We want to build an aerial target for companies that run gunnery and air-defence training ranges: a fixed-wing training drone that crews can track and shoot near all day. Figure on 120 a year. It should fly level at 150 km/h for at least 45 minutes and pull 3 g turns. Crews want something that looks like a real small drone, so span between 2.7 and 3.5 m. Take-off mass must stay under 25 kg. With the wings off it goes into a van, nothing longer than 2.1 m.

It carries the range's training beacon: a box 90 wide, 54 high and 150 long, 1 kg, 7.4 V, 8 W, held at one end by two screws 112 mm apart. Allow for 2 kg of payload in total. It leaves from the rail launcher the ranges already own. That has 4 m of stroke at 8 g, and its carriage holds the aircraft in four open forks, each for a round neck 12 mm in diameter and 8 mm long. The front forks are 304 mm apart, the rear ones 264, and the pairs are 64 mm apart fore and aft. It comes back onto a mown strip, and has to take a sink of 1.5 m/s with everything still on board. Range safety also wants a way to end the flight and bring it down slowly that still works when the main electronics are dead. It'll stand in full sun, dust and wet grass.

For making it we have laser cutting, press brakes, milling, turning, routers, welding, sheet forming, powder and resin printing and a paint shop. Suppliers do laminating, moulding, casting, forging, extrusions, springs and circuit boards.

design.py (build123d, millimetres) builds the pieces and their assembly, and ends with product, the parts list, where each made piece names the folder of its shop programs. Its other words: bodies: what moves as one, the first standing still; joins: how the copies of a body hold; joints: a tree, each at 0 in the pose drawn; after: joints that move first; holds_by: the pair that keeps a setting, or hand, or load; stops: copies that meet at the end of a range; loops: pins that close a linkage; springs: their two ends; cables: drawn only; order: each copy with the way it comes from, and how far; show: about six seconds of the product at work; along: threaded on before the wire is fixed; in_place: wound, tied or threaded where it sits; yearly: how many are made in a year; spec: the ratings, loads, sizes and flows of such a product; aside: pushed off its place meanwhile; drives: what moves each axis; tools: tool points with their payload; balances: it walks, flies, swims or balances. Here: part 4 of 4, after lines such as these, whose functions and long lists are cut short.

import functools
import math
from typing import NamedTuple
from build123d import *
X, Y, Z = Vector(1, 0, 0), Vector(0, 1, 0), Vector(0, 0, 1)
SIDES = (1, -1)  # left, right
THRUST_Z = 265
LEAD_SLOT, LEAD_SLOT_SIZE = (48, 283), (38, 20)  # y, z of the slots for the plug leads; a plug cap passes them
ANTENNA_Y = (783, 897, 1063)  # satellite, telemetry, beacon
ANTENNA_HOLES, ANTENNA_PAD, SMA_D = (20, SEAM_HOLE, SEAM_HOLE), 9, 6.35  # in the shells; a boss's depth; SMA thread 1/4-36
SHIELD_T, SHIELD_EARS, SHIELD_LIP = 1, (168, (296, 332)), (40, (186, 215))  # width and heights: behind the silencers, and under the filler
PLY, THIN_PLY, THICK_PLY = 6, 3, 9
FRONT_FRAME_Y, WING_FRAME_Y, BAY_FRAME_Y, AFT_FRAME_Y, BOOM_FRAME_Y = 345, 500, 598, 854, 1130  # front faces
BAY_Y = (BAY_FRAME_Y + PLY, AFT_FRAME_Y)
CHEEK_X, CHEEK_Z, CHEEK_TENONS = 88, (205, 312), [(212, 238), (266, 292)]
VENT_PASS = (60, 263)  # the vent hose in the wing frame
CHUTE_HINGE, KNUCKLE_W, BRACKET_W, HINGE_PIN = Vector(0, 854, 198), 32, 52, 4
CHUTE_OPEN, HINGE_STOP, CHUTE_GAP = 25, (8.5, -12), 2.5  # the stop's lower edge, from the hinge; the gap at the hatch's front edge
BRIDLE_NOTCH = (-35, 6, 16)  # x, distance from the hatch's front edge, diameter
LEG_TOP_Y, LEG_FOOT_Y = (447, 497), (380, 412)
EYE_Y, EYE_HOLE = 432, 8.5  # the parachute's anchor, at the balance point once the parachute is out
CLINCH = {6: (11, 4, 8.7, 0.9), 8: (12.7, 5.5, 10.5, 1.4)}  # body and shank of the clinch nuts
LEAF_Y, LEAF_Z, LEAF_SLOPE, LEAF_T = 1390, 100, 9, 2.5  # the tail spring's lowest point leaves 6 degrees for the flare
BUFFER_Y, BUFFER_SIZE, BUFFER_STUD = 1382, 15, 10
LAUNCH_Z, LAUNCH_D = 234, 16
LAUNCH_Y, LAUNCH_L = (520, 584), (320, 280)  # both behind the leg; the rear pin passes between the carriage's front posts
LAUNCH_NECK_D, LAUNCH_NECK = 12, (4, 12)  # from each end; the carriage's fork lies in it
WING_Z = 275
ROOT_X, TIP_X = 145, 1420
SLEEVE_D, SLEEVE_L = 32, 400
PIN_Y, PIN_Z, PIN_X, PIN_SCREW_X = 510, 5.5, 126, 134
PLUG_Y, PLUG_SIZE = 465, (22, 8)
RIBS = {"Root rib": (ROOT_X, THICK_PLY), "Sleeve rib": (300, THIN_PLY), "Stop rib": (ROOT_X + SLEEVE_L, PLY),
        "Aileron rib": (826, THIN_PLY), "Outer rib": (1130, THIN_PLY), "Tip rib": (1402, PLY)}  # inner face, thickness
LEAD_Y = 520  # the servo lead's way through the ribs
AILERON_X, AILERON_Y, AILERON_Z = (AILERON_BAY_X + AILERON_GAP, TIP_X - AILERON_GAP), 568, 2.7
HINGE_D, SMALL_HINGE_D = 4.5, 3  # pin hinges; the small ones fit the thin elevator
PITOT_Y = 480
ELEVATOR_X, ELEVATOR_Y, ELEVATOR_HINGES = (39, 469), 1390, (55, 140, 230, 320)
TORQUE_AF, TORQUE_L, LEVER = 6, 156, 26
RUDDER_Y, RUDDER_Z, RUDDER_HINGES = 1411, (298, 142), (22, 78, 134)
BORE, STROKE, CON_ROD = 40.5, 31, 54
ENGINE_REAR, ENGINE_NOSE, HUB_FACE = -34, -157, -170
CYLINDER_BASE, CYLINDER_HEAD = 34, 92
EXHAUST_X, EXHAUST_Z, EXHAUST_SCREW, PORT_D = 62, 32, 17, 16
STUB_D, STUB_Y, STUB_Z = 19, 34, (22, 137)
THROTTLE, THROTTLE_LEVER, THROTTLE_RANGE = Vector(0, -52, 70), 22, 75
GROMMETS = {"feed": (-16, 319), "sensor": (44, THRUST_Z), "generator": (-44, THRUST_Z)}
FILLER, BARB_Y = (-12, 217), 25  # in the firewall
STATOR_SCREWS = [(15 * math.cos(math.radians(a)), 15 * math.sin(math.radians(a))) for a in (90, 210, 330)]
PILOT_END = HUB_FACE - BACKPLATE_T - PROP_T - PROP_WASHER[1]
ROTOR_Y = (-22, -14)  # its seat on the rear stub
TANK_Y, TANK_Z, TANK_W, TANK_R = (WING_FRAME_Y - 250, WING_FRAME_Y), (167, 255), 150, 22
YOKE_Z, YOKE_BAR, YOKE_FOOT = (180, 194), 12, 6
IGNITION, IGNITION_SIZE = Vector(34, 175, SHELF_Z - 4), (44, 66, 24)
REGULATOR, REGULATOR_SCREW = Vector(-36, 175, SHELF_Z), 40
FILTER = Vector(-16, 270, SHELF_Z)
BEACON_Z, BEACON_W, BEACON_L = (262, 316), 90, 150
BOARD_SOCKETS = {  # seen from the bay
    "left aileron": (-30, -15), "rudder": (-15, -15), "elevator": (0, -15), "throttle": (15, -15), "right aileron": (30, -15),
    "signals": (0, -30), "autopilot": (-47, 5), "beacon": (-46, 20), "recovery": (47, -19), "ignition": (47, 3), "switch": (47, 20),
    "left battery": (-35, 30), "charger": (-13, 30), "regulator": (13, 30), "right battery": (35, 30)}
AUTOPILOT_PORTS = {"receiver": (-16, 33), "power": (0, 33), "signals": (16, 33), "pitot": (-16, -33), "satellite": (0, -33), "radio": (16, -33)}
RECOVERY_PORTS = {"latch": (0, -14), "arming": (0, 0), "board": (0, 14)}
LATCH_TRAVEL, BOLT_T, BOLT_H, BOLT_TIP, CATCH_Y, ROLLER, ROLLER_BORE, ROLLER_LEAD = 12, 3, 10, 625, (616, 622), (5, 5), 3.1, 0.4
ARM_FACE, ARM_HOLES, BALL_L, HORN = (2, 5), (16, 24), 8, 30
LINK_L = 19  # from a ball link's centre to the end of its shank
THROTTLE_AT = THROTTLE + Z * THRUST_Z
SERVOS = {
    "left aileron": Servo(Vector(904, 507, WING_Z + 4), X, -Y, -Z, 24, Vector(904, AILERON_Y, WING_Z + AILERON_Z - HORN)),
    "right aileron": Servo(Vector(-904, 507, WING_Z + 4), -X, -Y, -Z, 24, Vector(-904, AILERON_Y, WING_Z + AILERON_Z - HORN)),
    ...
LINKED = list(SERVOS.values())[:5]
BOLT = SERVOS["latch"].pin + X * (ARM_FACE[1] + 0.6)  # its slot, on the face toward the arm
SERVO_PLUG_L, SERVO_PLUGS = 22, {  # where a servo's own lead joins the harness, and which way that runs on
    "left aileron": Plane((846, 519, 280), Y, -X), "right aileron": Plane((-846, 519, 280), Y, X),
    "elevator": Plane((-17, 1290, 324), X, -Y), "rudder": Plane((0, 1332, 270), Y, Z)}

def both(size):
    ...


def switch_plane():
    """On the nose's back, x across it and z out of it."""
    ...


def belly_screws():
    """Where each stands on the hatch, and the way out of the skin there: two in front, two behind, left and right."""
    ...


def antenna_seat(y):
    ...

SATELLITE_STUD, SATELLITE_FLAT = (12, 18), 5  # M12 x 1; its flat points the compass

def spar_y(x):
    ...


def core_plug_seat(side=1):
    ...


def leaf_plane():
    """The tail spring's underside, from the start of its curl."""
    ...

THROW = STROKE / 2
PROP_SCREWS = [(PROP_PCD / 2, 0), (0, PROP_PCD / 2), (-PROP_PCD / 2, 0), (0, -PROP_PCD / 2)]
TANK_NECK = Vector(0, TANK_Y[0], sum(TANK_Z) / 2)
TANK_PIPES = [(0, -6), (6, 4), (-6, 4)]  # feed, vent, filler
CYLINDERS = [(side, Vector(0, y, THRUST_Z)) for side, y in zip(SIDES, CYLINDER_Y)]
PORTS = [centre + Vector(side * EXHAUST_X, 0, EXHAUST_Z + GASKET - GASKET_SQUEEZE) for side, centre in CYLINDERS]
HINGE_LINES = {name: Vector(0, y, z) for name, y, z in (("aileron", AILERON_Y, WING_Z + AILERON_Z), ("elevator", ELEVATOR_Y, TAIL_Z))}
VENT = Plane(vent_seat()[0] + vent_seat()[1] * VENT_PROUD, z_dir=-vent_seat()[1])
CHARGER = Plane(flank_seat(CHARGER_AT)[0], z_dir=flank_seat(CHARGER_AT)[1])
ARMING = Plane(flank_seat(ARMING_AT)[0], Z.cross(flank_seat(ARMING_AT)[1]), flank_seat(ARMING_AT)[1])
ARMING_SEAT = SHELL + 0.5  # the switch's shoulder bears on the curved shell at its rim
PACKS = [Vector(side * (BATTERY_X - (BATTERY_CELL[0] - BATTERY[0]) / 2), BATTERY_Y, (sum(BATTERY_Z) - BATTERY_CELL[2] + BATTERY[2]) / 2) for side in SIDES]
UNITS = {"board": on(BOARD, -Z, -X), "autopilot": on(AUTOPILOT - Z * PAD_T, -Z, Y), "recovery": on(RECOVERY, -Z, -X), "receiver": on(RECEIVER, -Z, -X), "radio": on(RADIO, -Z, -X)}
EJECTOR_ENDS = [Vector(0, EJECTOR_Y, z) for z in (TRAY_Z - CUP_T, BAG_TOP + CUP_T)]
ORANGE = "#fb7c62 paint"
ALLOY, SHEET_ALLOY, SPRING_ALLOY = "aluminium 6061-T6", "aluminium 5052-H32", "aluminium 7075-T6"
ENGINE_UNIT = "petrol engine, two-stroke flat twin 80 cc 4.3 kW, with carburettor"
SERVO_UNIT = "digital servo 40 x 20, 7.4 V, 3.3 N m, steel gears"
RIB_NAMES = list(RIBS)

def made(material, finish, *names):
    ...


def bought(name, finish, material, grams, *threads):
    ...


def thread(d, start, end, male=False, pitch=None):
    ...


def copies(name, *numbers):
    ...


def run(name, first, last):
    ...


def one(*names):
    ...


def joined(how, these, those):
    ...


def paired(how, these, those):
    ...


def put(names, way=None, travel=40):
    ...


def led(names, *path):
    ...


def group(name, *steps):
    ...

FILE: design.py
def hinge_halves(axis, half):
    name, first, last = HINGES_OF[axis]
    return run(f"{name} {half}", first, last)


def hinge_steps(axis):
    return [put(list(pair), -Y, 30) for pair in zip(hinge_halves(axis, "leaf"), hinge_halves(axis, "fork"))]


def link_pair(n):
    return [f"Link socket-{n}", f"Link ball-{n}"]


AXES = ["left aileron", "right aileron", "elevator", "rudder", "throttle"]
PUSHRODS = ["Aileron pushrod-1", "Aileron pushrod-2", *one("Elevator pushrod", "Rudder pushrod", "Throttle pushrod")]
HINGES_OF = {"left aileron": ("Hinge", 1, 4), "right aileron": ("Hinge", 5, 8), "elevator": ("Small hinge", 1, 8), "rudder": ("Hinge", 9, 11)}
SHELLS = one("Left shell", "Right shell")
STRIPS, BOSSES = ("Spine strip", "Belly strip", "Keel strip"), ("Satellite boss", "Telemetry boss", "Beacon boss")
LAUNCH_PINS = ("Long launch pin", "Launch pin")
WINGS = [(1, "Left", 1), (2, "Right", -1)]
ENGINE_PARTS = [*one("Crankcase", "Crankshaft", "Carburettor", "Throttle shaft"), *[f"{name}-{n}" for name in ("Cylinder", "Connecting rod", "Piston", "Shaft seal") for n in (1, 2)], *run("Main bearing", 1, 3)]
OUT = Z * -320  # down through a hatch


def servo_steps(n, way):
    axis = list(SERVOS.values())[n - 1].axis
    return [put([f"Servo-{n}", f"Servo arm-{n}"], way, 70), put(run("Servo screw", 4 * n - 3, 4 * n), axis, 12)]


def pushrod_group(n):
    way = (LINKED[n - 1].eye - LINKED[n - 1].pin).normalized()
    return group(f"pushrod {n}", put([PUSHRODS[n - 1]]), put([f"Link nut-{2 * n - 1}"], -way, 20), put([f"Link nut-{2 * n}"], way, 20),
                 put(link_pair(2 * n - 1), -way, 20), put(link_pair(2 * n), way, 20))


def link_steps(n, way):
    axis = LINKED[n - 1].axis
    return [pushrod_group(n), led([f"@pushrod {n}"], axis * 2, way * 50), put([f"Arm screw-{n}", f"Horn screw-{n}"], axis, 18), put([f"Horn nut-{n}"], -axis, 6)]


def wing_joins(n, hand):
    skins = one(f"{hand} upper skin", f"{hand} lower skin")
    ribs = [f"{name}-{n}" for name in RIB_NAMES]
    return [[*skins, "glue"], *joined("glue", skins, [*ribs, f"Rear web-{n}", *one(f"{hand} screw block", f"{hand} wing tip")]),
            *joined("glue", [f"Spar web-{n}"], [*ribs[:-1], f"{hand} screw block-1", *copies("Spar cap", n, n + 2)]),
            *[join for others in (skins, copies("Spar cap", n, n + 2)) for join in paired("glue", copies("Cap bead", n, n + 2), others)],
            *joined("glue", [f"Wing sleeve-{n}"], [*ribs[:3], f"{hand} screw block-1"]), *joined("glue", ribs[:1], [f"Wing pin-{n}", f"Wing plug-{n}"]),
            *joined("glue", [f"Rear web-{n}"], [*ribs[3:], *hinge_halves(AXES[n - 1], "leaf")]),
            [ribs[-1], f"{hand} wing tip-1", "glue"], [skins[1], f"{hand} servo frame-1", "glue"],
            *joined("glue", [f"{hand} wing core-1"], [*skins, f"Spar web-{n}"]), [skins[0], f"Core plug-{n}", "glue"],
            *joined("glue", [f"{hand} aileron-1"], [f"Horn-{n}", *hinge_halves(AXES[n - 1], "fork")]),
            *joined("glue", [f"{hand} root fairing-1"], [SHELLS[n - 1], "Fuselage sleeve-1", f"Wing socket-{n}"]),
            [f"{hand} root fairing-1", f"Root insert-{n}", "press"], [f"{hand} lead bezel-1", SHELLS[n - 1], "glue"]]  # the bezel in silicone


def wing_steps(n, hand, side):
    out = X * side
    return [group(f"aileron {n}", put(one(f"{hand} aileron")), put([f"Horn-{n}"], -Z, 20), *hinge_steps(AXES[n - 1])),
            group(f"servo cover {n}", put(one(f"{hand} servo cover")), *servo_steps(n, Z)),
            group(f"wing {n}", put(one(f"{hand} lower skin")), put([f"Cap bead-{n + 2}"], Z), put([f"Spar cap-{n + 2}"], Z), put([f"Spar web-{n}"], Z),
                  put([f"Root rib-{n}"], -out, 20), put([f"{name}-{n}" for name in RIB_NAMES[1:]], Z, 60), put([f"Rear web-{n}"], Z), put(one(f"{hand} screw block"), Z, 60), put(one(f"{hand} servo frame"), Z),
                  *[put(one("Pitot probe"), -Z, 70)] * (side > 0), put([f"Wing sleeve-{n}"], -out, SLEEVE_L + 10), put([f"Wing pin-{n}", f"Wing plug-{n}"], -out, 20),
                  put([f"Spar cap-{n}"], Z), put([f"Cap bead-{n}"], Z), put(one(f"{hand} upper skin"), Z), {"put": one(f"{hand} wing core"), "in_place": "poured"},
                  put([f"Core plug-{n}"], core_plug_seat(side).z_dir, 10), put(one(f"{hand} wing tip"), out), put([f"@aileron {n}"], Y),
                  led([f"Servo plug-{n}"], out * 50, Y * -14, Z * -40),
                  put([f"@servo cover {n}"], -Z), put(run("Cover screw", 4 * n - 3, 4 * n), -Z, 12), *link_steps(n, -Z)),
            put([f"@wing {n}"], out, SLEEVE_L + 10), put([f"Wing washer-{n}"], Z, 10), put([f"Wing screw-{n}"], Z, 30), put([f"Pin screw-{n}"], Z, 20)]


def silencer_steps(n):
    return [group(f"silencer {n}", put([f"Silencer can-{n}"]), put([f"Silencer flange-{n}"], -Z, 10), put(copies("Silencer spacer", 2 * n - 1, 2 * n), Z, 65),
                  put([f"Silencer stub-{n}"], Z, 40), put([f"Silencer end-{2 * n - 1}"], -Y, 10), put([f"Silencer end-{2 * n}"], Y, 10)),
            put([f"Exhaust gasket-{n}"], Z, 80), put([f"@silencer {n}"], Z, 80), *[put(copies(name, 2 * n - 1, 2 * n), Z, 75) for name in ("Silencer lock washer", "Silencer screw")]]


def linkage_joints(n, name):
    servo = LINKED[n - 1]
    return [{"name": f"{name} servo", "type": "hinge", "on": "airframe", "moves": f"{name} arm", "at": servo.shaft, "axis": servo.axis},
            {"name": f"{name} link", "type": "ball", "on": f"{name} arm", "moves": f"{name} pushrod", "at": servo.balls[0], "axis": servo.axis}]


def servo_drive(n, joint, ratio):
    """ratio: of the joint's torque to the servo's. The servo stalls at 3.3 N m, bears a third of it for good and runs 545 degrees a second."""
    return {"joint": joint, "by": [f"Servo-{n}", f"Servo arm-{n}"], "rated": round(1.1 * ratio, 2), "peak": round(3.3 * ratio, 2), "speed": round(545 / ratio), "brake": False}


def cable(d, finish, *points, in_pack=0):
    """in_pack: so many of its last points leave with the parachute."""
    points = [Vector(p) for p in points]
    runs = [(b - a).normalized() for a, b in zip(points, points[1:])]
    ways = [runs[0], *((a + b).normalized() for a, b in zip(runs, runs[1:])), runs[-1]]
    return {"d": d, "finish": finish, "through": [[body, p, way] for body, p, way in zip(["airframe"] * (len(points) - in_pack) + ["parachute hatch"] * in_pack, points, ways)]}


def to_unit(unit, port, top, reach=13, side=1):
    """The last points of a lead, up into its socket under the tray; it comes from aft (1) or from ahead (-1)."""
    socket = (UNITS[unit] * Location((*port, top))).position
    return [socket + Vector(0, 7 * side, -reach), socket - Z * (reach - 7), socket]


def to_board(name, side=1):
    return to_unit("board", BOARD_SOCKETS[name], 6, 20, side)


def to_autopilot(name, side):
    return to_unit("autopilot", AUTOPILOT_PORTS[name], 12, 18, side)


def to_antenna(n, x=0, side=-1):
    foot = antenna_seat(ANTENNA_Y[n]) + Vector(x, 0, -(ANTENNA_PAD + 8 if n else SATELLITE_STUD[1]))
    return [foot + Vector(0, 8 * side, -8), foot - Z * 3, foot]


def from_servo(name):
    return [(SERVOS[name].place * Location((x, 0, -33))).position for x in (-10, -12)]


def servo_plug(name):
    return [SERVO_PLUGS[name].from_local_coords((0, 0, z)) for z in both(SERVO_PLUG_L + 2)]


def lane(x):
    """Along the back, through the windows of the frames."""
    return [(x, FRONT_FRAME_Y + 3, 356), (x, WING_FRAME_Y + 3, 356), (x, BAY_FRAME_Y + 3, 372)]


def astern(x, z=365):
    """Over the deck, and down behind the tray."""
    return [(x, 765, z), (x, 815, 365), (x, 835, 352), (x, 834, 330)]


def under_board(x, name):
    return [(x, 820, 315), *to_board(name)]


def firewall_pass(name):
    x, z = GROMMETS[name]
    return [(x, -4, z), (x, THICK_PLY + 4, z)]


def wing_run(side, dy, first=0):
    """Through the ribs to the plug in the root rib."""
    z = WING_Z + PIN_Z
    stations = [RIBS[name][0] - x for name in ("Aileron rib", "Stop rib")[first:] for x in (0, 20)] + [RIBS["Sleeve rib"][0] + x for x in (15, 0)]
    slant = [(RIBS["Sleeve rib"][0] - 30, LEAD_Y - 9), (ROOT_X + 60, PLUG_Y + 11), (ROOT_X + 30, PLUG_Y), (ROOT_X + 12, PLUG_Y)]
    return [*[(side * x, LEAD_Y + dy, z - 1) for x in stations], *[(side * x, y + dy, z) for x, y in slant]]


def root_run(side, dy, x):
    """From the socket in the root fairing up to the lane at x."""
    z, y = WING_Z + PIN_Z, PLUG_Y + dy
    return [(side * (ROOT_X - 15), y, z), (side * (CHEEK_X - 2), y, z), (side * 62, y, 310), (side * (x + 6), y + 12, 348), *lane(side * x)[1:]]


def plug_lead(side, centre, *inside):
    slot = Vector(0, *LEAD_SLOT)
    return cable(6, "stainless steel", *inside, slot + X * side * 70, slot + X * side * 90, (side * 122, 28, 279), (side * 138, -8, 271),
                 *[centre + Vector(side * (CYLINDER_HEAD + 30), y, 0) for y in (30, 22)])


def tank_pipe(n):
    x, z = TANK_PIPES[n]
    return [TANK_NECK + Vector(x, y, z) for y in (-20, -30)]


# Rails
#   BAT, 6.6 to 8.4 V: two packs of 8 Ah, 30 A each, the generator through its regulator, 15 A, and the charging socket; each by an XT30 plug and a fuse on the power board.
#   BUS, 7.4 V, 33 A with all servos stalled: BAT through four MOSFETs. They are on unless the stop switch closes their gate line, so a broken lead leaves the controls alive.
#   5 V, 2 A: from BUS by the board's short-proof converter, to the autopilot.
#   Reserve, 7.4 V, 10 A: the recovery unit's own cell. Its charger hangs on BAT by a fuse, so the charging socket fills it with all switches off.
#     It feeds that unit and the latch servo through the arming switch, and nothing else: at "safe" nothing drains it and the bolt cannot move.
# Loads; each on BUS has a resetting fuse, and only the servos share a kind of plug
#   Five flight servos, 6 A stalled, with their drivers and position sensors inside: three-core leads from 10 A sockets on the board, which passes on the autopilot's pulses.
#   Latch servo, 6 A stalled: from the recovery unit. Its barometer arms that unit in flight; it then stops the engine and draws the bolt
#     when the autopilot or its own receiver says so, or when the autopilot's heartbeat is lost, as it is with BUS.
#     It clears the ignition only while it is switched on and its cell is charged.
#   Ignition, 1 A: from BUS through a MOSFET of its own, which autopilot, recovery unit and the stop switch's second pole, in series, must hold on.
#     Its Hall sensor and two plug leads go to the ignition box.
#   Beacon, 1.1 A: from the board; coaxial lead to the stub antenna.
#   Satellite receiver, pilot's receiver, telemetry radio and pitot sensor, 0.6 A in all: 5 V and data from the autopilot's ports.
# The stop switch cuts engine and flight servos. Its two changeover poles are wired in opposite senses, by a four-core lead:
#   the first by its common and stop terminals to J12.1 and J12.2 (the gate line), the second by its common and run terminals to J12.3 and J12.4 (the ignition).
# Ram air from the throttle rod's hole cools regulator and ignition, and leaves by the drain, the hatches' gaps and the tail.
# The leads are tied to the frames' windows; the ties, and the plugs at the board's and units' sockets, are left out
WIRE, POWER, HOSE = "black rubber", "red rubber", "#d878a8 rubber"
BEACON_PORTS = [[(x, BAY_Y[0] + y, BEACON_Z[1] - 14) for y in (9, 12)] for x in (20, -20)]
CABLES = [
    *[lead for side, name in zip(SIDES, AXES) for lead in (
        cable(2.5, WIRE, *from_servo(name), (side * 865, 520, 279.5), *servo_plug(name), *wing_run(side, -2)),
        cable(2.5, WIRE, *root_run(side, -2, 38), *astern(side * 28), *under_board(side * 28, name)))],
    cable(2.5, WIRE, (sum(RIBS["Stop rib"]) + 6, PITOT_Y, 281), (562, PITOT_Y, 281), (580, 500, 280), (566, LEAD_Y + 2, 280), *wing_run(1, 2, 1)),
    cable(2.5, WIRE, *root_run(1, 2, 30)[:-1], (6, 570, 370), (-4, BAY_FRAME_Y + 3, 372), (-12, 616, 364), (-14, 617, 348), (-17, 620, 324), *to_autopilot("pitot", -1)),
    cable(2.5, WIRE, *from_servo("throttle"), (-29, 31, 292), (-35, 44, 304), (-24, 70, 334), (-20, 104, 345), *lane(-20), *astern(-20), *under_board(-20, "throttle")),
    cable(2.5, WIRE, *from_servo("latch"), (-42, 593, 198), (-34, 592, 214), (-28, BAY_FRAME_Y + 3, 226), (-36, 614, 246), (-44, 616, 296), (-44, 630, 313),
          *to_unit("recovery", RECOVERY_PORTS["latch"], 16, 18, -1)),
    cable(3, POWER, *[ARMING.from_local_coords((8, 0, -ARMING_SEAT - depth)) for depth in (26, 31)], (-52, 587, 214), (-40, 594, 222), (-36, BAY_FRAME_Y + 3, 231), (-44, 613, 248),
          (-49, 615, 294), (-53, 634, 312), (-51, 652, 314), *to_unit("recovery", RECOVERY_PORTS["arming"], 16, 18, -1)),
    cable(3, WIRE, *to_unit("recovery", RECOVERY_PORTS["board"], 16, 18)[::-1], (-40, 730, 316), *to_board("recovery", -1)),
    cable(2.5, WIRE, *from_servo("elevator"), (-18, 1322, 325), *servo_plug("elevator"), (-6, BOOM_FRAME_Y, 330), (-3, 1000, 338), (-3, AFT_FRAME_Y + 3, 339),
          (-3, 838, 328), *under_board(-3, "elevator")),
    cable(2.5, WIRE, *from_servo("rudder"), (0, 1332, 254), *servo_plug("rudder"), (0, 1332, 287), (0, 1318, 298), (0, 1250, 302), (6, BOOM_FRAME_Y, 330),
          (5, 1000, 338), (5, AFT_FRAME_Y + 3, 339), (5, 838, 328), *under_board(5, "rudder")),
    cable(3, WIRE, *[switch_plane().from_local_coords((0, 2, z)) for z in (-20, -23)], (0, 70, 334), (0, 100, 345), *lane(-2), *astern(-38, 372), (-42, 822, 319), *to_board("switch")),
    cable(3, POWER, IGNITION + Vector(0, 33, -12), IGNITION + Vector(0, 45, -12), (42, 255, 332), (36, 295, 350), *lane(12), *astern(-33, 376), (-40, 820, 313), *to_board("ignition")),
    # The Hall sensor's lead passes under the left cylinder, away from the silencers, and is tied to the standoff there
    cable(2, HOSE, (0, ENGINE_NOSE + 14, 291), (0, ENGINE_NOSE + 18, 291), (10, -121, 297), (23, -116, 286), (33, -113, 266), (30, -107, 243), (27, -92, 232),
          (33, -68, 230), (46, -52, 232), (48, -36, 242), (45, -22, 260), *firewall_pass("sensor"), (46, 80, 288), (34, 122, 313), IGNITION + Vector(0, -38, -12)),

    plug_lead(*CYLINDERS[0], IGNITION + Vector(12, -38, -12), (46, 120, 315), (46, 72, 300)),
    plug_lead(*CYLINDERS[1], IGNITION + Vector(-12, -38, -12), (22, 130, 315), (2, 106, 308), (-38, 88, 300), (-48, 58, 286)),
    cable(4, POWER, (GROMMETS["generator"][0], ENGINE_REAR + 8, THRUST_Z), *firewall_pass("generator"), (-54, 70, 270), (-50, 112, 312),
          REGULATOR + Vector(-14, -42, -8), REGULATOR + Vector(-14, -34, -8)),
    cable(5, POWER, REGULATOR + Vector(-14, 34, -8), REGULATOR + Vector(-14, 52, -8), (-48, 258, 334), (-34, 298, 350), *lane(-12), *astern(-15), *to_board("regulator")),
    cable(4, POWER, *[CHARGER.offset(-depth).origin for depth in (20, 26)], (-67, 546, 226), (-66, 556, 268), (-58, 556, 330), (10, 578, 362), (20, BAY_FRAME_Y + 3, 372),
          *astern(17), *to_board("charger")),
    *[cable(5, POWER, at + Z * 4, at + Vector(0, -4, 4), at + Vector(side * 5, -17, 9), *to_board(f"{hand.lower()} battery")) for at, (_, hand, side) in zip(PACKS, WINGS)],
    cable(3, POWER, *BEACON_PORTS[0], (28, 622, 310), (56, 628, 324), (63, 650, 331), (63, 690, 330), (61, 760, 324), *to_board("beacon", -1)),
    cable(2, WIRE, *BEACON_PORTS[1], (-28, 622, 308), (-56, 626, 324), (-63, 650, 332), (-64, 680, 333), (-64, 790, 333), (-62, 820, 334),
          (-44, 844, 339), (-38, AFT_FRAME_Y + 3, 339), (-16, 1000, 340), *to_antenna(2)),
    cable(2, WIRE, *to_unit("radio", (0, 17), 19)[::-1], (-56, 770, 320), (-55, 818, 324), (-36, 844, 335), (-30, AFT_FRAME_Y + 3, 339), (-10, 876, 350), *to_antenna(1)),
    cable(1.5, WIRE, *to_unit("receiver", (0, 14), 16)[::-1], (56, 770, 320), (52, 818, 322), *astern(36)[:0:-1], *to_antenna(0, 2, 1)),
    cable(3, WIRE, *to_autopilot("satellite", -1)[::-1], (-27, 630, 318), (-28, 617, 342), (-26, 620, 362), (-10, 650, 366), (-3, 690, 365), (-1, 755, 364), *to_antenna(0, -1)),
    cable(4, WIRE, *to_autopilot("signals", 1)[::-1], (36, 724, 318), (16, 746, 318), *to_board("signals", -1)),
    cable(3, POWER, *to_autopilot("power", 1)[::-1], (53, 690, 314), *to_board("autopilot", -1)),
    cable(2.5, WIRE, *to_autopilot("receiver", 1)[::-1], (40, 668, 311), *to_unit("receiver", (0, -14), 10, 18, -1)),
    cable(2.5, WIRE, *to_autopilot("radio", 1)[::-1], (-35, 686, 318), *to_unit("radio", (0, -17), 8, 18, -1)),
    # Fuel: feed through the filter to the carburettor, then vent and filler. The petrol-proof hoses are wired on their barbs
    cable(5, HOSE, *tank_pipe(0), (-4, 196, 214), (-16, 194, 246), (-18, 230, 272), (-18, 275, 276), (-18, 312, 286), (-17, 322, 310), FILTER + Vector(0, 32, -9), FILTER + Vector(0, 21, -9)),
    cable(5, HOSE, FILTER + Vector(0, -21, -9), FILTER + Vector(0, -28, -9), (-2, 212, 318), (-1, 140, 318), *firewall_pass("feed")[::-1],
          THROTTLE_AT + Vector(-8, 28, -14), THROTTLE_AT + Vector(-8, 22, -14)),
    # The vent runs ahead of the tank, over it, from side to side and behind it, so that part of it lies above the fuel in any attitude
    cable(5, HOSE, *tank_pipe(1), (18, 202, 228), (22, 210, 258), (0, 250, 264), (-45, 300, 266), (-58, FRONT_FRAME_Y + 3, 286), (-60, 385, 302), (-52, 420, 301), (-24, 440, 280), (30, 442, 264),
          *[(VENT_PASS[0], y, VENT_PASS[1]) for y in (470, WING_FRAME_Y + PLY)], (57, 532, 257), (44, 550, 226), *[VENT.offset(depth).origin for depth in (BARB_Y + 15, BARB_Y)]),
    cable(5, HOSE, *tank_pipe(2), *[(FILLER[0], y - SHIELD_T, FILLER[1]) for y in (BARB_Y + 20, BARB_Y)]),
    # The parachute's bridle: from the eye under the balance point, taped along the belly. It pays out of the bag's stows, so it runs straight from the eye
    # to the falling pack, under the fin. The aircraft comes down level, on its back.
    cable(5, "white fabric", *[(x, EYE_Y + y, 129) for x, y in ((2, 40), (11, 18), (8, 4), (0, 0), (-8, 4), (-11, 18))], (-8, 490, 132), (-14, 530, 135),
          *[(BRIDLE_NOTCH[0], y, z) for y, z in ((590, 142), (613, 144), (621, 151), (626, 168), (631.5, 190))], in_pack=3)]

product = {
    "name": "Fixed-wing target training drone",
    "yearly": 120,
    "pieces": {
        **made("ABS", ORANGE, "Left shell", "Right shell", "Parachute hatch", "Left upper skin", "Left lower skin", "Right upper skin", "Right lower skin"),
        **made("HDPE", "#fb7c62 plastic", "Belly hatch"),
        **made("PA12", ORANGE, "Hatch knuckle", "Hinge bracket", "Left root fairing", "Right root fairing", "Left wing tip", "Right wing tip",
               "Left aileron", "Right aileron", "Left servo cover", "Right servo cover", "Fin servo cover", "Tail saddle", "Tail cone", "Tailplane panel", "Elevator", "Rudder"),
        **made("PA12", "white plastic", "Front sill", "Rear sill", "Left side sill", "Right side sill", "Hatch catch", "Left screw block", "Right screw block",
               "Left servo frame", "Right servo frame", "Fin servo frame", "Tail seat", "Tail skid", "Fin strip", "Firewall collar", "Vent boss", *BOSSES),
        **made("ABS", "white plastic", *STRIPS),
        **made("PA12", "black plastic", "Left lead bezel", "Right lead bezel", "Throttle bracket", "Latch body", "Battery box", "Tank yoke", "Ejector cup"),
        **made("plywood", "plywood", "Firewall", "Front frame", "Wing frame", "Bay frame", "Aft frame", "Boom frame", "Cheek", "Bay wall", "Deck", "Nose shelf", "Nose bearer",
               "Fin post", "Spar web", "Rear web", "Tray", "Battery lid", *RIB_NAMES),
        **made(SPRING_ALLOY, "aluminium", "Leg", "Nose skid", "Long launch pin", "Launch pin", "Standoff", "Torque rod", "Elevator lever"),
        **made(ALLOY, "aluminium", "Leg plate", "Joiner plug", "Horn", "Backplate", "Propeller washer", "Spinner",
               "Silencer flange", "Silencer can", "Silencer stub", "Silencer spacer"),
        **made(SHEET_ALLOY, "aluminium", "Silencer end", "Heat shield"),
        **made("stainless steel 304", "stainless steel", "Latch bolt"),
        **made("stainless spring steel 301", "stainless steel", "Tail spring"),
        **made("spring steel", "zinc steel", "Ejector spring"),
        **made("brass C360", "brass", "Latch roller"),
        **made("beech", "beech", "Propeller"),
        **made("foam", "dark grey foam", "Tank pad", "Damper pad", "Battery pad", "Battery shim"),
        **made("FR4", "green", "Power board"),

        "Crankcase": bought(ENGINE_UNIT, "aluminium", "aluminium", 900, *[thread(4, (x, ENGINE_REAR, z), (x, ENGINE_REAR - 6.8, z)) for x, z in STATOR_SCREWS]),
        "Cylinder": bought(ENGINE_UNIT, "aluminium", "aluminium", 400, thread(10, (CYLINDER_HEAD, 0, 0), (CYLINDER_HEAD - 6, 0, 0), pitch=1),
                           *[thread(5, (EXHAUST_X, y, EXHAUST_Z), (EXHAUST_X, y, EXHAUST_Z - 12.5)) for y in both(2 * EXHAUST_SCREW)]),
        "Crankshaft": bought(ENGINE_UNIT, "steel", "steel", 600, thread(8, (0, -5, 0), (0, ROTOR_Y[1] - 0.5, 0), True), thread(5, (0, PILOT_END, 0), (0, PILOT_END + 16, 0)),
                             *[thread(5, (x, HUB_FACE, z), (x, HUB_FACE + 12, z)) for x, z in PROP_SCREWS]),
        "Connecting rod": bought(ENGINE_UNIT, "steel", "steel", 50),
        "Piston": bought(ENGINE_UNIT, "aluminium", "aluminium", 80),
        "Main bearing": bought(ENGINE_UNIT, "steel", "steel", 30),
        "Shaft seal": bought(ENGINE_UNIT, "black rubber", "rubber FKM", 5),
        "Carburettor": bought(ENGINE_UNIT, "dark grey paint", "aluminium", 160),
        "Dust filter": bought("clamp-on air filter of petrol-proof foam for a 29 mm intake", "dark grey foam", "foam", 15),
        "Throttle shaft": bought(ENGINE_UNIT, "brass", "brass", 15, thread(3, *[LINKED[4].eye - THROTTLE_AT + X * x for x in ARM_FACE])),
        "Spark plug": bought("the engine's spark plug, M10 x 1", "white ceramic", "steel", 14, thread(10, (0, 0, 0), (0, 0, -6), True, 1)),
        "Plug cap": bought("shielded spark plug cap", "stainless steel", "silicone", 20),
        "Exhaust gasket": bought("exhaust gasket of the engine", "dark grey", "graphite", 1),
        "Generator stator": bought("generator, permanent magnet, three phase 150 W, windings class H", "copper", "steel", 140),
        "Generator rotor": bought("generator, permanent magnet, three phase 150 W, windings class H", "blackened steel", "steel", 150),
        "Regulator": bought("rectifier and charge regulator 8.4 V 15 A", "black anodised aluminium", "aluminium", 120),
        "Ignition box": bought("capacitor-discharge ignition for two cylinders 7.4 V 1 A", "aluminium", "aluminium", 150),
        "Stop switch": bought("rocker switch for a 12 mm hole, two changeover poles (DPDT, on-on), gold contacts 12 V 0.4 A", "black plastic", "PA6", 10),
        "Arming switch": bought("sealed toggle switch with locking lever, bush M12 x 1, one pole (on-off) 12 V 15 A", "black plastic", "PA6", 22, thread(12, (0, 0, 1), (0, 0, 11), True, 1)),
        "Tail buffer": bought("rubber buffer 15 x 15 with stud M4 x 10", "black rubber", "rubber NR", 6, thread(4, (0, 0, 0), (0, 0, -BUFFER_STUD), True)),
        "Charging socket": bought("keyed charging socket with cap for a 12 mm hole, 2 poles 12 A", "black plastic", "PA6", 12),
        "Isolator": bought("anti-vibration bush 10 x 15 x 20", "black rubber", "rubber NBR", 2),
        "Grommet": bought("grommet 7 x 10", "black rubber", "rubber NBR", 1),
        "Hatch washer": bought("rubber washer 4.2 x 9 x 1", "black rubber", "rubber NBR", 0.07),
        **{f"{name} washer": bought("large washer ISO 7093 M6", "stainless steel", "stainless steel", 3) for name in ("Mount", "Cheek")},
        **{f"{name} lock washer": bought("wedge-lock washer pair M5", "zinc steel", "steel", 0.5) for name in ("Silencer", "Propeller")},
        **{name: bought(f"{kind} for 3 mm petrol hose, bulkhead M10 x 1", "aluminium", "aluminium", 7, thread(10, (0, 0, 1), (0, 0, THICK_PLY + 8), True, 1))
           for name, kind in (("Tank vent", "vent nipple"), ("Filler valve", "self-closing filler valve"))},
        "Bridle eye": bought("eye bolt DIN 580 M8 x 16", "zinc steel", "steel", 50, thread(8, (0, 0, 0), (0, 0, -16), True)),
        "Eye nut": bought("clinch nut M8", "zinc steel", "steel", 4, thread(8, (0, 0, CLINCH[8][1]), (0, 0, -CLINCH[8][3]))),
        "Servo plug": bought("servo plug and socket, 3 poles 10 A, with safety clip", "black plastic", "PA6", 2),
        "Tank": bought("fuel tank 3 l with stopper and pickup", "white plastic", "HDPE", 220),
        "Tank stopper": bought("fuel tank 3 l with stopper and pickup", "black rubber", "rubber NBR", 50),
        "Fuel filter": bought("inline fuel filter for 3 mm hose, with clip", "#c04070 anodised aluminium", "aluminium", 10),
        "Tank strap": bought("hook-and-loop strap 25 x 550", "black fabric", "fabric", 12),
        "Ignition strap": bought("hook-and-loop strap 25 x 200", "black fabric", "fabric", 5),
        "Parachute": bought("recovery parachute for 25 kg in its deployment bag", "#e8d820 fabric", "fabric", 1000),
        "Beacon": bought("training beacon and recorder 7.4 V 8 W", "olive paint", "aluminium", 1000),
        "Battery": bought("lithium pack 2S 7.4 V 8 Ah with protection, balancer and thermistor", "blue plastic", "plastic", 400),
        "Autopilot": bought("autopilot with inertial sensors and barometer 5 V 2 W", "dark grey plastic", "plastic", 90),
        "Recovery unit": bought("parachute release unit with receiver, barometer, its own protected 2S cell and charger, and a port for an arming switch, 7.4 V 2 W", "red plastic", "plastic", 60),
        "Receiver": bought("pilot's receiver 2.4 GHz 5 V 0.5 W", "black plastic", "plastic", 18),
        "Telemetry radio": bought("telemetry radio 900 MHz 5 V 2 W", "aluminium", "aluminium", 40),
        "Satellite antenna": bought("satellite receiver with compass and whip antenna 5 V 0.3 W", "black plastic", "plastic", 45, thread(12, (0, 0, 0), (0, 0, -SATELLITE_STUD[1]), True, 1)),
        "Telemetry antenna": bought("whip antenna 900 MHz, SMA", "black rubber", "plastic", 35, thread(SMA_D, (0, 0, 0), (0, 0, 6.5), pitch=0.706)),
        "Beacon antenna": bought("stub antenna, SMA", "black plastic", "plastic", 20, thread(SMA_D, (0, 0, 0), (0, 0, 6.5), pitch=0.706)),
        "Antenna socket": bought("SMA bulkhead socket on its coaxial lead", "brass", "brass", 5, thread(SMA_D, (0, 0, ANTENNA_PAD - 2), (0, 0, ANTENNA_PAD + 6), True, 0.706)),
        **{f"{hand} wing core": bought("rigid polyurethane pouring foam, 40 kg/m3", "#e8dcb0 foam", "foam", 170) for _, hand, _ in WINGS},
        "Cap bead": bought("elastic polyurethane adhesive, as a bead pressed out to 10 x 0.5", "dark grey rubber", "rubber PU", 7.5),
        "Core plug": bought("blanking plug 8 mm", "dark grey plastic", "PA6", 0.3),
        "Pitot probe": bought("pitot probe with pressure sensor 5 V 0.1 W", "aluminium", "aluminium", 22),
        "Wing plug": bought("keyed plug, 6 poles 10 A", "green plastic", "PA6", 3),
        "Wing socket": bought("keyed socket, 6 poles 10 A", "green plastic", "PA6", 3),
        "Joiner": bought("carbon tube 30 x 26 x 1080", "black", "carbon fibre", 295),
        "Tail spar": bought("carbon tube 8 x 6 x 760", "black", "carbon fibre", 26),
        "Spar cap": bought("carbon strip 10 x 2 x 1247", "black", "carbon fibre", 39),
        "Fuselage sleeve": bought("phenolic wing sleeve 32 x 30.2 x 290", "#8a5a30 plastic", "phenolic laminate", 35),
        "Wing sleeve": bought("phenolic wing sleeve 32 x 30.2 x 400", "#8a5a30 plastic", "phenolic laminate", 48),
        "Servo": bought(SERVO_UNIT, "#5a2a8a anodised aluminium", "aluminium", 68),
        "Servo arm": bought(SERVO_UNIT, "aluminium", "aluminium", 8, *[thread(3, (x, 0, ARM_FACE[0]), (x, 0, ARM_FACE[1])) for x in ARM_HOLES]),
        "Link socket": bought("ball link M3", "black plastic", "PA6-GF30", 1, thread(3, (LINK_L, 0, 0), (LINK_L - 13, 0, 0))),
        "Link ball": bought("ball link M3", "brass", "brass", 1),
        **{f"{name} {half}": bought(f"pin hinge {d} mm", "white plastic", "PA6", grams)
           for name, d, grams in (("Hinge", HINGE_D, 0.5), ("Small hinge", SMALL_HINGE_D, 0.2)) for half in ("leaf", "fork")},
        "Tee nut": bought("pronged tee nut M4, flange 15", "zinc steel", "steel", 2, thread(4, (0, 0, 1), (0, 0, -5.5))),
        "Board spacer": bought("nylon spacer 3.2 x 6 x 5", "white plastic", "PA6", 0.2),
        **{name: {"bought": size} for size, names in {
            "ISO7380 M3x8": ["Roller screw"], "ISO7380 M3x12": ["Arm screw"], "ISO7380 M3x16": ["Horn screw", "Board screw"],
            "ISO7380 M4x10": ["Rack screw", "Tray screw"], "ISO7380 M4x12": ["Hatch screw", "Battery screw", "Regulator screw", "Yoke screw"], "ISO7380 M4x16": ["Bracket screw"],
            "ISO7380 M5x12": ["Skid screw"], "ISO7380 M5x16": ["Tail screw"], "ISO7380 M5x50": ["Long tail screw"], "ISO7380 M6x16": ["Cheek bolt"], "ISO7380 M6x25": ["Wing screw"],
            "ISO4035 M10x1": ["Bulkhead nut"], "ISO4035 M12x1": ["Antenna nut", "Switch nut"],
            "ISO7380 M4x20": ["Stator screw"], "ISO4762 M5x40": ["Propeller screw"], "ISO4762 M5x60": ["Silencer screw"], "ISO4762 M5x80": ["Spinner screw"],
            "ISO4762 M6x20": ["Leg bolt"], "ISO4762 M6x70": ["Mount bolt"], "ISO4026 M5x16": ["Pin screw"], "TAPPING 2.9x9.5": ["Servo screw", "Cover screw"],
            "ISO10511 M3": ["Horn nut", "Board nut"], "ISO10511 M4": ["Hinge nut"], "ISO7040 M6": ["Mount nut"], "ISO7040 M8": ["Rotor nut"], "ISO4035 M3": ["Link nut"],
            "CLINCH M6": ["Leg nut", "Cheek nut"], "ISO4762 M4x60": ["Hinge bolt"], "ISO7089 M6": ["Wing washer"], "ISO2338 8x30": ["Wing pin"],
            "INSERT M4x8": ["Sill insert", "Buffer insert"], "INSERT M5x8": ["Root insert"], "INSERT M5x9.5": ["Tail insert", "Skid insert"]}.items() for name in names},
        **{rod.rpartition("-")[0]: {"bought": f"ROD M3x{servo.rod}"} for rod, servo in zip(PUSHRODS, LINKED)}},

    "bodies": {
        "airframe": SHELLS,
        "propeller": [*one("Crankshaft", "Generator rotor", "Rotor nut", "Backplate", "Propeller", "Propeller washer", "Spinner", "Spinner screw"), *run("Propeller lock washer", 1, 4), *run("Propeller screw", 1, 4)],
        **{f"{hand.lower()} {name.lower()}": [f"{name}-{n}"] for n, hand, _ in WINGS for name in ("Connecting rod", "Piston")},
        **{name: [*parts, f"Link ball-{2 * n}", f"Horn screw-{n}", f"Horn nut-{n}", *hinge_halves(name, "fork")] for n, (name, parts) in enumerate(zip(AXES, (
            ["Left aileron-1", "Horn-1"], ["Right aileron-1", "Horn-2"], ["Elevator-1", "Elevator-2", *one("Torque rod", "Elevator lever")], ["Rudder-1", "Horn-3"])), 1)},
        "throttle": ["Throttle shaft-1", "Link ball-10", "Arm screw-6"],
        **{f"{name} arm": [f"Servo arm-{n}", f"Link ball-{2 * n - 1}", f"Arm screw-{n}"] for n, name in enumerate(AXES, 1)},
        **{f"{name} pushrod": [PUSHRODS[n - 1], *copies("Link socket", 2 * n - 1, 2 * n), *copies("Link nut", 2 * n - 1, 2 * n)] for n, name in enumerate(AXES, 1)},
        "latch arm": ["Servo arm-6", *one("Latch roller", "Roller screw")],
        "latch bolt": one("Latch bolt"),
        "parachute hatch": [*one("Parachute hatch", "Hatch catch", "Hatch knuckle", "Parachute"), "Ejector cup-2"]},

    # Glue is epoxy unless named. Screws in metal threads that have no lock nut, lock washer or rubber washer are set with threadlocker
    "joins": [
        [*SHELLS, "glue"],
        *joined("glue", SHELLS, one("Firewall", "Firewall collar", "Front frame", "Wing frame", "Bay frame", "Aft frame", "Boom frame", "Nose shelf", "Fin post", "Front sill",
                                    *STRIPS, "Fin strip", "Tail seat", "Tail cone", "Tail skid", "Hinge bracket")),
        *paired("glue", SHELLS, run("Nose bearer", 1, 2)), *joined("glue", one("Firewall", "Front frame"), ["Nose shelf-1", *run("Nose bearer", 1, 2)]),
        *joined("glue", one("Spine strip"), one(*BOSSES)), *paired("glue", one(*BOSSES[1:]), run("Antenna socket", 1, 2)),
        *joined("glue", one("Leg plate", "Bay frame", *LAUNCH_PINS), run("Cheek", 1, 2)), *paired("glue", SHELLS, one("Vent boss", "Charging socket")),
        [*one("Firewall", "Firewall collar"), "glue"],
        *joined("glue", one("Front frame", "Wing frame"), ["Leg plate-1", "Cheek-1", "Cheek-2"]), ["Front frame-1", "Rear sill-1", "glue"],
        *joined("glue", one("Bay frame", "Aft frame"), ["Deck-1", "Bay wall-1", "Bay wall-2"]), *joined("glue", one("Deck"), run("Bay wall", 1, 2)),
        ["Right shell-1", "Fin servo frame-1", "glue"], *joined("glue", one("Fuselage sleeve"), run("Cheek", 1, 2)),
        # Tee nuts hold by their prongs, and inserts are melted in on their knurls; both are drawn smooth
        *paired("press", one(*["Firewall"] * 2, *["Bay frame"] * 4, *["Aft frame"] * 2, *["Deck"] * 4, *["Nose shelf"] * 2, *["Front frame"] * 2), run("Tee nut", 1, 16)),
        *joined("press", one("Leg plate"), [*run("Leg nut", 1, 4), *run("Cheek nut", 1, 4), "Eye nut-1"]),
        *paired("press", one(*["Front sill"] * 2, *["Rear sill"] * 2, "Left side sill", "Right side sill"), run("Sill insert", 1, 6)),
        *paired("press", one("Tail seat", "Tail cone"), run("Tail insert", 1, 2)), *joined("press", one("Tail skid"), one("Skid insert", "Buffer insert")),
        *paired("glue", one("Tray", "Parachute"), run("Ejector cup", 1, 2)), [*one("Parachute hatch", "Parachute"), "glue"],  # the bag with contact adhesive
        *joined("glue", one("Parachute hatch"), one("Hatch catch", "Hatch knuckle")), *paired("glue", SHELLS, one("Left side sill", "Right side sill")),
        *[join for n, hand, _ in WINGS for join in wing_joins(n, hand)], *joined("glue", one("Joiner"), run("Joiner plug", 1, 2)),
        ["Stop rib-1", "Pitot probe-1", "glue"],  # silicone, so that it can be drawn out through its slot
        *joined("glue", run("Tailplane panel", 1, 2), one("Tail saddle", "Tail spar")), ["Tail saddle-1", "Tail spar-1", "glue"],  # beyond the seats the spar is waxed
        *[join for name, half in (("Tailplane panel", "leaf"), ("Elevator", "fork"))
          for join in paired("glue", [f"{name}-{n}" for n in (1, 2) for _ in ELEVATOR_HINGES], hinge_halves("elevator", half))],
        *joined("glue", one("Torque rod"), ["Elevator-1", "Elevator-2", "Elevator lever-1"]),
        *joined("glue", one("Fin post"), hinge_halves("rudder", "leaf")), *joined("glue", one("Rudder"), ["Horn-3", *hinge_halves("rudder", "fork")]),
        *[join for n in (1, 2) for join in joined("weld", [f"Silencer can-{n}"], [f"Silencer flange-{n}", f"Silencer stub-{n}",  # TIG
                                                                                 *copies("Silencer end", 2 * n - 1, 2 * n), *copies("Silencer spacer", 2 * n - 1, 2 * n)])],
        *paired("press", run("Spark plug", 1, 2), run("Plug cap", 1, 2)),  # pushed on, with a spring ring inside
        [*one("Carburettor", "Dust filter"), "press"],  # its neck is clamped on the rim
        *joined("snap", SHELLS, one("Stop switch")),
        *joined("tie", one("Tank strap"), one("Tank", "Leg plate")), ["Ignition strap-1", "Ignition box-1", "tie"],  # closed by hook and loop
        # Adhesive tape. The filter snaps out of its taped clip; the two are drawn as one
        ["Leg plate-1", "Tank pad-1", "glue"], *[join for n in (1, 2) for join in joined("glue", [f"Battery-{n}"], [f"Battery pad-{n}", *copies("Battery shim", 2 * n - 1, 2 * n)])],
        *joined("glue", one("Nose shelf"), one("Damper pad", "Fuel filter")), ["Damper pad-1", "Ignition box-1", "glue"], ["Damper pad-2", "Autopilot-1", "glue"],
        *joined("glue", one("Tray"), ["Damper pad-2", *one("Recovery unit", "Receiver", "Telemetry radio")])],

    "joints": [
        {"name": "propeller", "type": "hinge", "on": "airframe", "moves": "propeller", "at": [0, HUB_FACE, THRUST_Z], "axis": -Y},
        *[joint for (side, centre), hand in zip(CYLINDERS, ("left", "right")) for joint in (
            {"name": f"{hand} big end", "type": "hinge", "on": "propeller", "moves": f"{hand} connecting rod", "at": centre + X * side * THROW, "axis": Y},
            {"name": f"{hand} piston", "type": "slide", "on": "airframe", "moves": f"{hand} piston", "at": centre + X * side * (THROW + CON_ROD), "axis": X * side})],
        {"name": "throttle", "type": "hinge", "on": "airframe", "moves": "throttle", "at": THROTTLE_AT, "axis": -X, "range": [0, THROTTLE_RANGE]},
        *[{"name": name, "type": "hinge", "on": "airframe", "moves": name, "at": HINGE_LINES["aileron"] + X * side * sum(AILERON_X) / 2, "axis": X, "range": [-20, 20]} for name, side in zip(AXES, SIDES)],
        {"name": "elevator", "type": "hinge", "on": "airframe", "moves": "elevator", "at": HINGE_LINES["elevator"], "axis": X, "range": [-20, 20]},
        {"name": "rudder", "type": "hinge", "on": "airframe", "moves": "rudder", "at": [0, RUDDER_Y, sum(RUDDER_Z) / 2], "axis": Z, "range": [-25, 25]},
        *[joint for n, name in enumerate(AXES, 1) for joint in linkage_joints(n, name)],
        {"name": "latch", "type": "slide", "on": "airframe", "moves": "latch bolt", "at": BOLT + X * BOLT_T / 2, "axis": -Y, "range": [0, LATCH_TRAVEL]},
        {"name": "latch servo", "type": "hinge", "on": "airframe", "moves": "latch arm", "at": SERVOS["latch"].shaft, "axis": X},
        {"name": "parachute hatch", "type": "hinge", "on": "airframe", "moves": "parachute hatch", "at": CHUTE_HINGE, "axis": X, "range": [0, CHUTE_OPEN],
         "after": {"latch": LATCH_TRAVEL}, "holds_by": one("Latch bolt", "Hatch catch")}],
    "springs": [{"copy": "Ejector spring-1", "from": ["airframe", EJECTOR_ENDS[0]], "to": ["parachute hatch", EJECTOR_ENDS[1]]}],
    "stops": [{"joint": "parachute hatch", "at": CHUTE_OPEN, "between": one("Hatch knuckle", "Hinge bracket")},
              {"joint": "latch", "at": 0, "between": one("Latch bolt", "Latch body")}],
    "loops": [
        *[{"between": [f"{hand} connecting rod", f"{hand} piston"], "at": centre + X * side * (THROW + CON_ROD), "axis": Y} for (side, centre), hand in zip(CYLINDERS, ("left", "right"))],
        *[{"between": [f"{name} pushrod", name], "type": "ball", "at": servo.balls[1], "axis": servo.axis} for name, servo in zip(AXES, LINKED)],
        {"between": ["latch bolt", "latch arm"], "type": "slot", "along": Z, "at": BOLT + X * BOLT_T / 2, "axis": X}],
    "drives": [
        {"joint": "propeller", "by": one("Crankcase", "Crankshaft"), "rated": 4.8, "peak": 5.3, "speed": 7500 * 6, "brake": False},
        *[servo_drive(n, name, arm / LINKED[n - 1].hole) for n, (name, arm) in enumerate(zip(AXES, (HORN, HORN, LEVER, HORN, THROTTLE_LEVER)), 1)],
        {"joint": "latch", "by": ["Servo-6", "Servo arm-6"], "rated": 68, "peak": 205, "speed": 150, "brake": False}],
    "tools": [{"on": "Beacon-1", "at": [0, BAY_Y[0] - BEACON_L / 2, sum(BEACON_Z) / 2], "payload_kg": 1}],  # on top of the beacon's own 1 kg
    "balances": True,  # it flies
    "cables": CABLES,

    "order": [
        group("firewall", put(one("Firewall")), put(run("Tee nut", 1, 2), -Y, 10), put(run("Grommet", 1, 3), -Y, 15), put(one("Heat shield"), -Y, 10),
              put(one("Filler valve"), -Y, 30), put(["Bulkhead nut-2"], Y, 20), put(one("Firewall collar"), Y, 30)),
        group("leg plate", put(one("Leg plate")), put([*run("Leg nut", 1, 4), "Eye nut-1"], Z, 10),
              *[put(copies("Cheek nut", 2 * n - 1, 2 * n), X * -side, 10) for n, _, side in WINGS], put(one("Tank pad"), Z, 10)),
        *[group(name.lower(), put(one(name)), *[put([f"Sill insert-{n}"], belly_screws()[n - 1][1], 10) for n in numbers])
          for name, numbers in (("Front sill", (1, 2)), ("Rear sill", (3, 4)), ("Left side sill", (5,)), ("Right side sill", (6,)))],
        group("bay", put(one("Bay frame")), put(run("Tee nut", 3, 6), -Y, 10), put(run("Bay wall", 1, 2), Y), put(one("Deck"), Y), put(run("Tee nut", 9, 12), Z, 10),
              put(one("Aft frame"), Y), put(run("Tee nut", 7, 8), Y, 10)),
        group("wing box", put(one("Front frame")), put(run("Tee nut", 15, 16), Y, 10), put(["@leg plate"], Y), put(run("Cheek", 1, 2), Y), put(one("Wing frame"), Y, 110),
              *[put(copies(name, 2 * n - 1, 2 * n), X * side, 30) for n, _, side in WINGS for name in ("Cheek washer", "Cheek bolt")], put(["@bay"], Y), put(one(*LAUNCH_PINS), X, 290),
              put(["Nose shelf-1", *run("Nose bearer", 1, 2)], -Y), put(run("Tee nut", 13, 14), Z, 10), put(["@rear sill"], -Y), put(["@firewall"], -Y)),
        *[group(name.lower(), put(one(name)), put([f"Antenna socket-{n}"], -Z, 20)) for n, name in enumerate(BOSSES[1:], 1)],
        group("spine strip", put(one("Spine strip")), *[put([name], -Z, 20) for name in ("Satellite boss-1", "@telemetry boss", "@beacon boss")]),
        group("tail skid", put(one("Tail skid")), put(one("Skid insert"), -leaf_plane().z_dir, 15), put(one("Buffer insert"), -Z, 12)),
        *[group(name.lower(), put(one(name)), put([f"Tail insert-{n}"], Z, 12)) for n, name in enumerate(("Tail seat", "Tail cone"), 1)],
        group("right shell", put(one("Right shell")), put(one("Fin servo frame"), X), put(["@right side sill"], X), put(one("Charging socket"), CHARGER.z_dir, 30),
              put(one("Arming switch"), -ARMING.z_dir, 35), put(one("Switch nut"), ARMING.z_dir, 30)),
        put(one("Left shell")), put(one("Vent boss"), VENT.z_dir, 15), put(one("Tank vent"), -VENT.z_dir, 35), put(["Bulkhead nut-1"], VENT.z_dir, 30),
        *[put([name], -X, 260) for name in ("@left side sill", "@front sill", "@spine strip", *one("Belly strip", "Keel strip", "Fin strip"),
                                            "@wing box", "Boom frame-1", "@tail seat", "Fin post-1", "@tail skid", "@right shell")],
        put(one("Fuselage sleeve"), X, 300),
        *[step for n, hand, side in WINGS for step in (
            group(f"fairing {n}", put(one(f"{hand} root fairing")), put([f"Root insert-{n}"], Z, 12), put([f"Wing socket-{n}"], X * side, 20)),
            put([f"@fairing {n}"], X * side, 50))],
        put(["@tail cone"], Y, 20), put(one("Hinge bracket"), -Z), put(one("Tail buffer"), -Z, 15),
        put(one("Tail spring"), -leaf_plane().z_dir, 10), put(one("Skid screw"), -leaf_plane().z_dir, 15),

        group("engine", put(ENGINE_PARTS), *[put([f"Spark plug-{n}"], X * side, 30) for n, _, side in WINGS],
              put(one("Generator stator"), Y), put(run("Stator screw", 1, 3), Y, 30), put(one("Generator rotor"), Y), put(one("Rotor nut"), Y, 12)),
        put(run("Isolator", 1, 4), -Y, 10), put(run("Standoff", 1, 4), -Y, 20), put(["@engine"], -Y, 60),
        led(run("Isolator", 5, 8), Y * 80, OUT), led(run("Mount washer", 1, 4), Y * 80, OUT), led(run("Mount bolt", 1, 4), Y * 130, OUT), put(run("Mount nut", 1, 4), -Y, 15),
        pushrod_group(5),
        group("throttle drive", put(one("Throttle bracket")), *servo_steps(5, Z), put(["@pushrod 5"], X, 20), put(["Arm screw-5"], X, 14)),
        led(["@throttle drive"], (LINKED[4].pin - LINKED[4].eye) * 0.6, Y * 70, OUT), led(run("Bracket screw", 1, 2), Y * 100, OUT), put(["Arm screw-6"], X, 14),
        *silencer_steps(1), *silencer_steps(2), put(one("Dust filter"), Z, 40),
        put(one("Stop switch"), switch_plane().z_dir, 30),
        led(one("Tank", "Tank stopper"), Y * -174, Z * -95, Y * -130, OUT), {"put": one("Tank strap"), "in_place": "tied"},
        led(one("Tank yoke"), Y * -45, OUT), led(run("Yoke screw", 1, 2), Y * -20, OUT),
        put(["Damper pad-1"], -Z, 320), put(one("Ignition box"), -Z, 320), {"put": one("Ignition strap"), "in_place": "tied"},
        *[put([name], X * side, 30) for n, hand, side in WINGS for name in (f"Plug cap-{n}", f"{hand} lead bezel-1")],
        put(one("Regulator"), -Z, 320), put(run("Regulator screw", 1, 2), -Z, 320), led(one("Fuel filter"), Y * -40, Z * -40, Y * -40, OUT),
        put(one("Nose skid"), -Z), put(one("Leg"), -Z), put(run("Leg bolt", 1, 4), -Z, 25), put(one("Bridle eye"), -Z, 20),

        led(one("Beacon"), Y * 165, OUT), led(run("Rack screw", 3, 4), Y * 40, OUT),
        *[group(f"pack {n}", put([f"Battery-{n}"]), put([f"Battery pad-{n}"], Z, 10), put([f"Battery shim-{2 * n - 1}"], X * side, 10), put([f"Battery shim-{2 * n}"], Y, 10))
          for n, _, side in WINGS],
        group("batteries", put(one("Battery box")), *[put([f"@pack {n}"], -Y, 145) for n in (1, 2)]),
        led(["@batteries"], Y * -160, OUT), led(one("Battery lid"), Y * -40, OUT), led(run("Battery screw", 1, 2), Y * -40, OUT),
        put(one("Satellite antenna", "Telemetry antenna", "Beacon antenna"), Z, 25), put(one("Antenna nut"), -Z, 320),
        group("tray", put(one("Tray")), put(run("Board spacer", 1, 4), -Z, 10), put(one("Power board"), -Z, 10), put(run("Board screw", 1, 4), -Z, 20), put(run("Board nut", 1, 4), Z, 10),
              put(["Damper pad-2", "Ejector cup-1", *one("Recovery unit", "Receiver", "Telemetry radio")], -Z, 20), put(one("Autopilot"), -Z, 20)),
        led(["@tray"], Z * -12, Y * -1, OUT), put(run("Tray screw", 1, 4), -Z, 320),
        group("latch", put(one("Latch body")), *servo_steps(6, -Z), put(one("Latch bolt"), -Y, 50), put(one("Latch roller"), X, 15), put(one("Roller screw"), X, 15)),
        led(["@latch"], Y * 90, OUT), led(run("Rack screw", 1, 2), Y * 40, OUT),

        group("elevator", put(one("Torque rod")), put(one("Elevator lever"), X, 70), *[put([f"Elevator-{n}"], X * side, 45) for n, _, side in WINGS],
              *hinge_steps("elevator")),
        group("tailplane", put(one("Tail saddle")), *servo_steps(3, -Z), put(one("Tail spar"), X, 430), *[put([f"Tailplane panel-{n}"], X * side, 350) for n, _, side in WINGS],
              put(["@elevator"], Y, 50), *link_steps(3, -Z)),
        led(["Servo plug-3"], Z * 18, Y * 8, Z * 80), put(["@tailplane"], Z, 80), put(one("Long tail screw", "Tail screw"), Z, 60),
        group("rudder", put(one("Rudder")), put(["Horn-3"], -X, 20), *hinge_steps("rudder")),
        group("fin cover", put(one("Fin servo cover")), *servo_steps(4, X)),
        put(["@rudder"], Y), led(["Servo plug-4"], Y * -16, Z * -50, X * -40), put(["@fin cover"], -X), put(run("Cover screw", 9, 12), -X, 12), *link_steps(4, -X),

        group("joiner", put(one("Joiner")), *[put([f"Joiner plug-{n}"], X * side, 120) for n, _, side in WINGS]),
        put(["@joiner"], X, 700), *[step for wing_side in WINGS for step in wing_steps(*wing_side)],
        *[put(one(name), -Y) for name in ("Backplate", "Propeller", "Propeller washer")], put(run("Propeller lock washer", 1, 4), -Y, 10),
        put(run("Propeller screw", 1, 4), -Y, 45), put(one("Spinner"), -Y, 50), put(one("Spinner screw"), -Y, 95),
        # The latch has been tried in the open bay, and the hinge bracket's glue has cured. The pack is pressed in, its servo shoots the bolt, and the hinge bolt follows.
        group("pack", put(one("Parachute hatch")), put(one("Hatch knuckle"), -Z), put(one("Hatch catch"), Z, 80), put(one("Parachute"), Z, 120),
              put(["Ejector cup-2"], Z, 10), put(one("Ejector spring"), Z, 15)),
        {**put(["@pack"], -Z, 220), "aside": {"Latch bolt-1": Y * -LATCH_TRAVEL}},
        put(one("Hinge bolt"), X, 65), put(one("Hinge nut"), -X, 10),
        led(one("Belly hatch"), Z * -15, Vector(0, -70, -70), Y * -60), *[put([f"Hatch {name}-{n}"], out, 15) for n, (_, out) in enumerate(belly_screws(), 1) for name in ("washer", "screw")]],

    "show": [
        {"move": {"propeller": 720, "throttle": THROTTLE_RANGE}, "seconds": 1.2, "steady": True},
        {"move": {"propeller": 1440, "left aileron": 20, "right aileron": -20, "elevator": 20, "rudder": 25}, "seconds": 1, "steady": True},
        {"move": {"propeller": 2520, "left aileron": -20, "right aileron": 20, "elevator": -20, "rudder": -25}, "seconds": 1.5, "steady": True},
        {"move": {"propeller": 3240, "throttle": 0, "left aileron": 0, "right aileron": 0, "elevator": 0, "rudder": 0}, "seconds": 1.2, "steady": True},
        {"move": {"latch": LATCH_TRAVEL}, "seconds": 0.3},
        {"move": {"parachute hatch": CHUTE_OPEN}, "seconds": 0.8}],

    "spec": {"grams": 18100, "size": [3100, 1880, None], "volts": 7.4,
             "flows": [{"of": "exhaust gas", "bar": 0.3, "in": port - Z * 4, "out": port + Vector(0, STUB_Y, STUB_Z[1] - 3), "bore": 15} for port in PORTS],
             "loads": [*[{"on": f"{hand} lower skin-1", "newtons": 270, "way": Z, "at": [side * 750, spar_y(750), WING_Z - 13]} for _, hand, side in WINGS],  # a turn at 3 g
                       {"on": "Bridle eye-1", "newtons": 2000, "way": -Z},  # the parachute opening at 10 g, fuelled
                       {"on": "Tank yoke-1", "newtons": 245, "way": -Y, "at": [0, TANK_Y[0], sum(YOKE_Z) / 2]},  # the full tank at that moment
                       *[{"on": pin, "newtons": 415, "way": -Y, "at": [side * (length - sum(LAUNCH_NECK)) / 2, y, LAUNCH_Z]}  # a launch at 8 g
                         for pin, y, length in zip(one(*LAUNCH_PINS), LAUNCH_Y, LAUNCH_L) for side in SIDES],
                       *[{"on": "Leg-1", "newtons": 420, "way": Z, "at": [side * 265, sum(LEG_FOOT_Y) / 2, 0]} for side in SIDES],  # a landing at 1.5 m/s of sink, fuelled
                       {"on": "Nose skid-1", "newtons": 980, "way": [0, 0.3, 1], "at": [0, 229, 0]},
                       {"on": "Tail spring-1", "newtons": 125, "way": Z, "at": [0, LEAF_Y, LEAF_Z]},  # until its buffer takes over
                       {"on": "Backplate-1", "newtons": 155, "way": -Y}]},  # static thrust
}
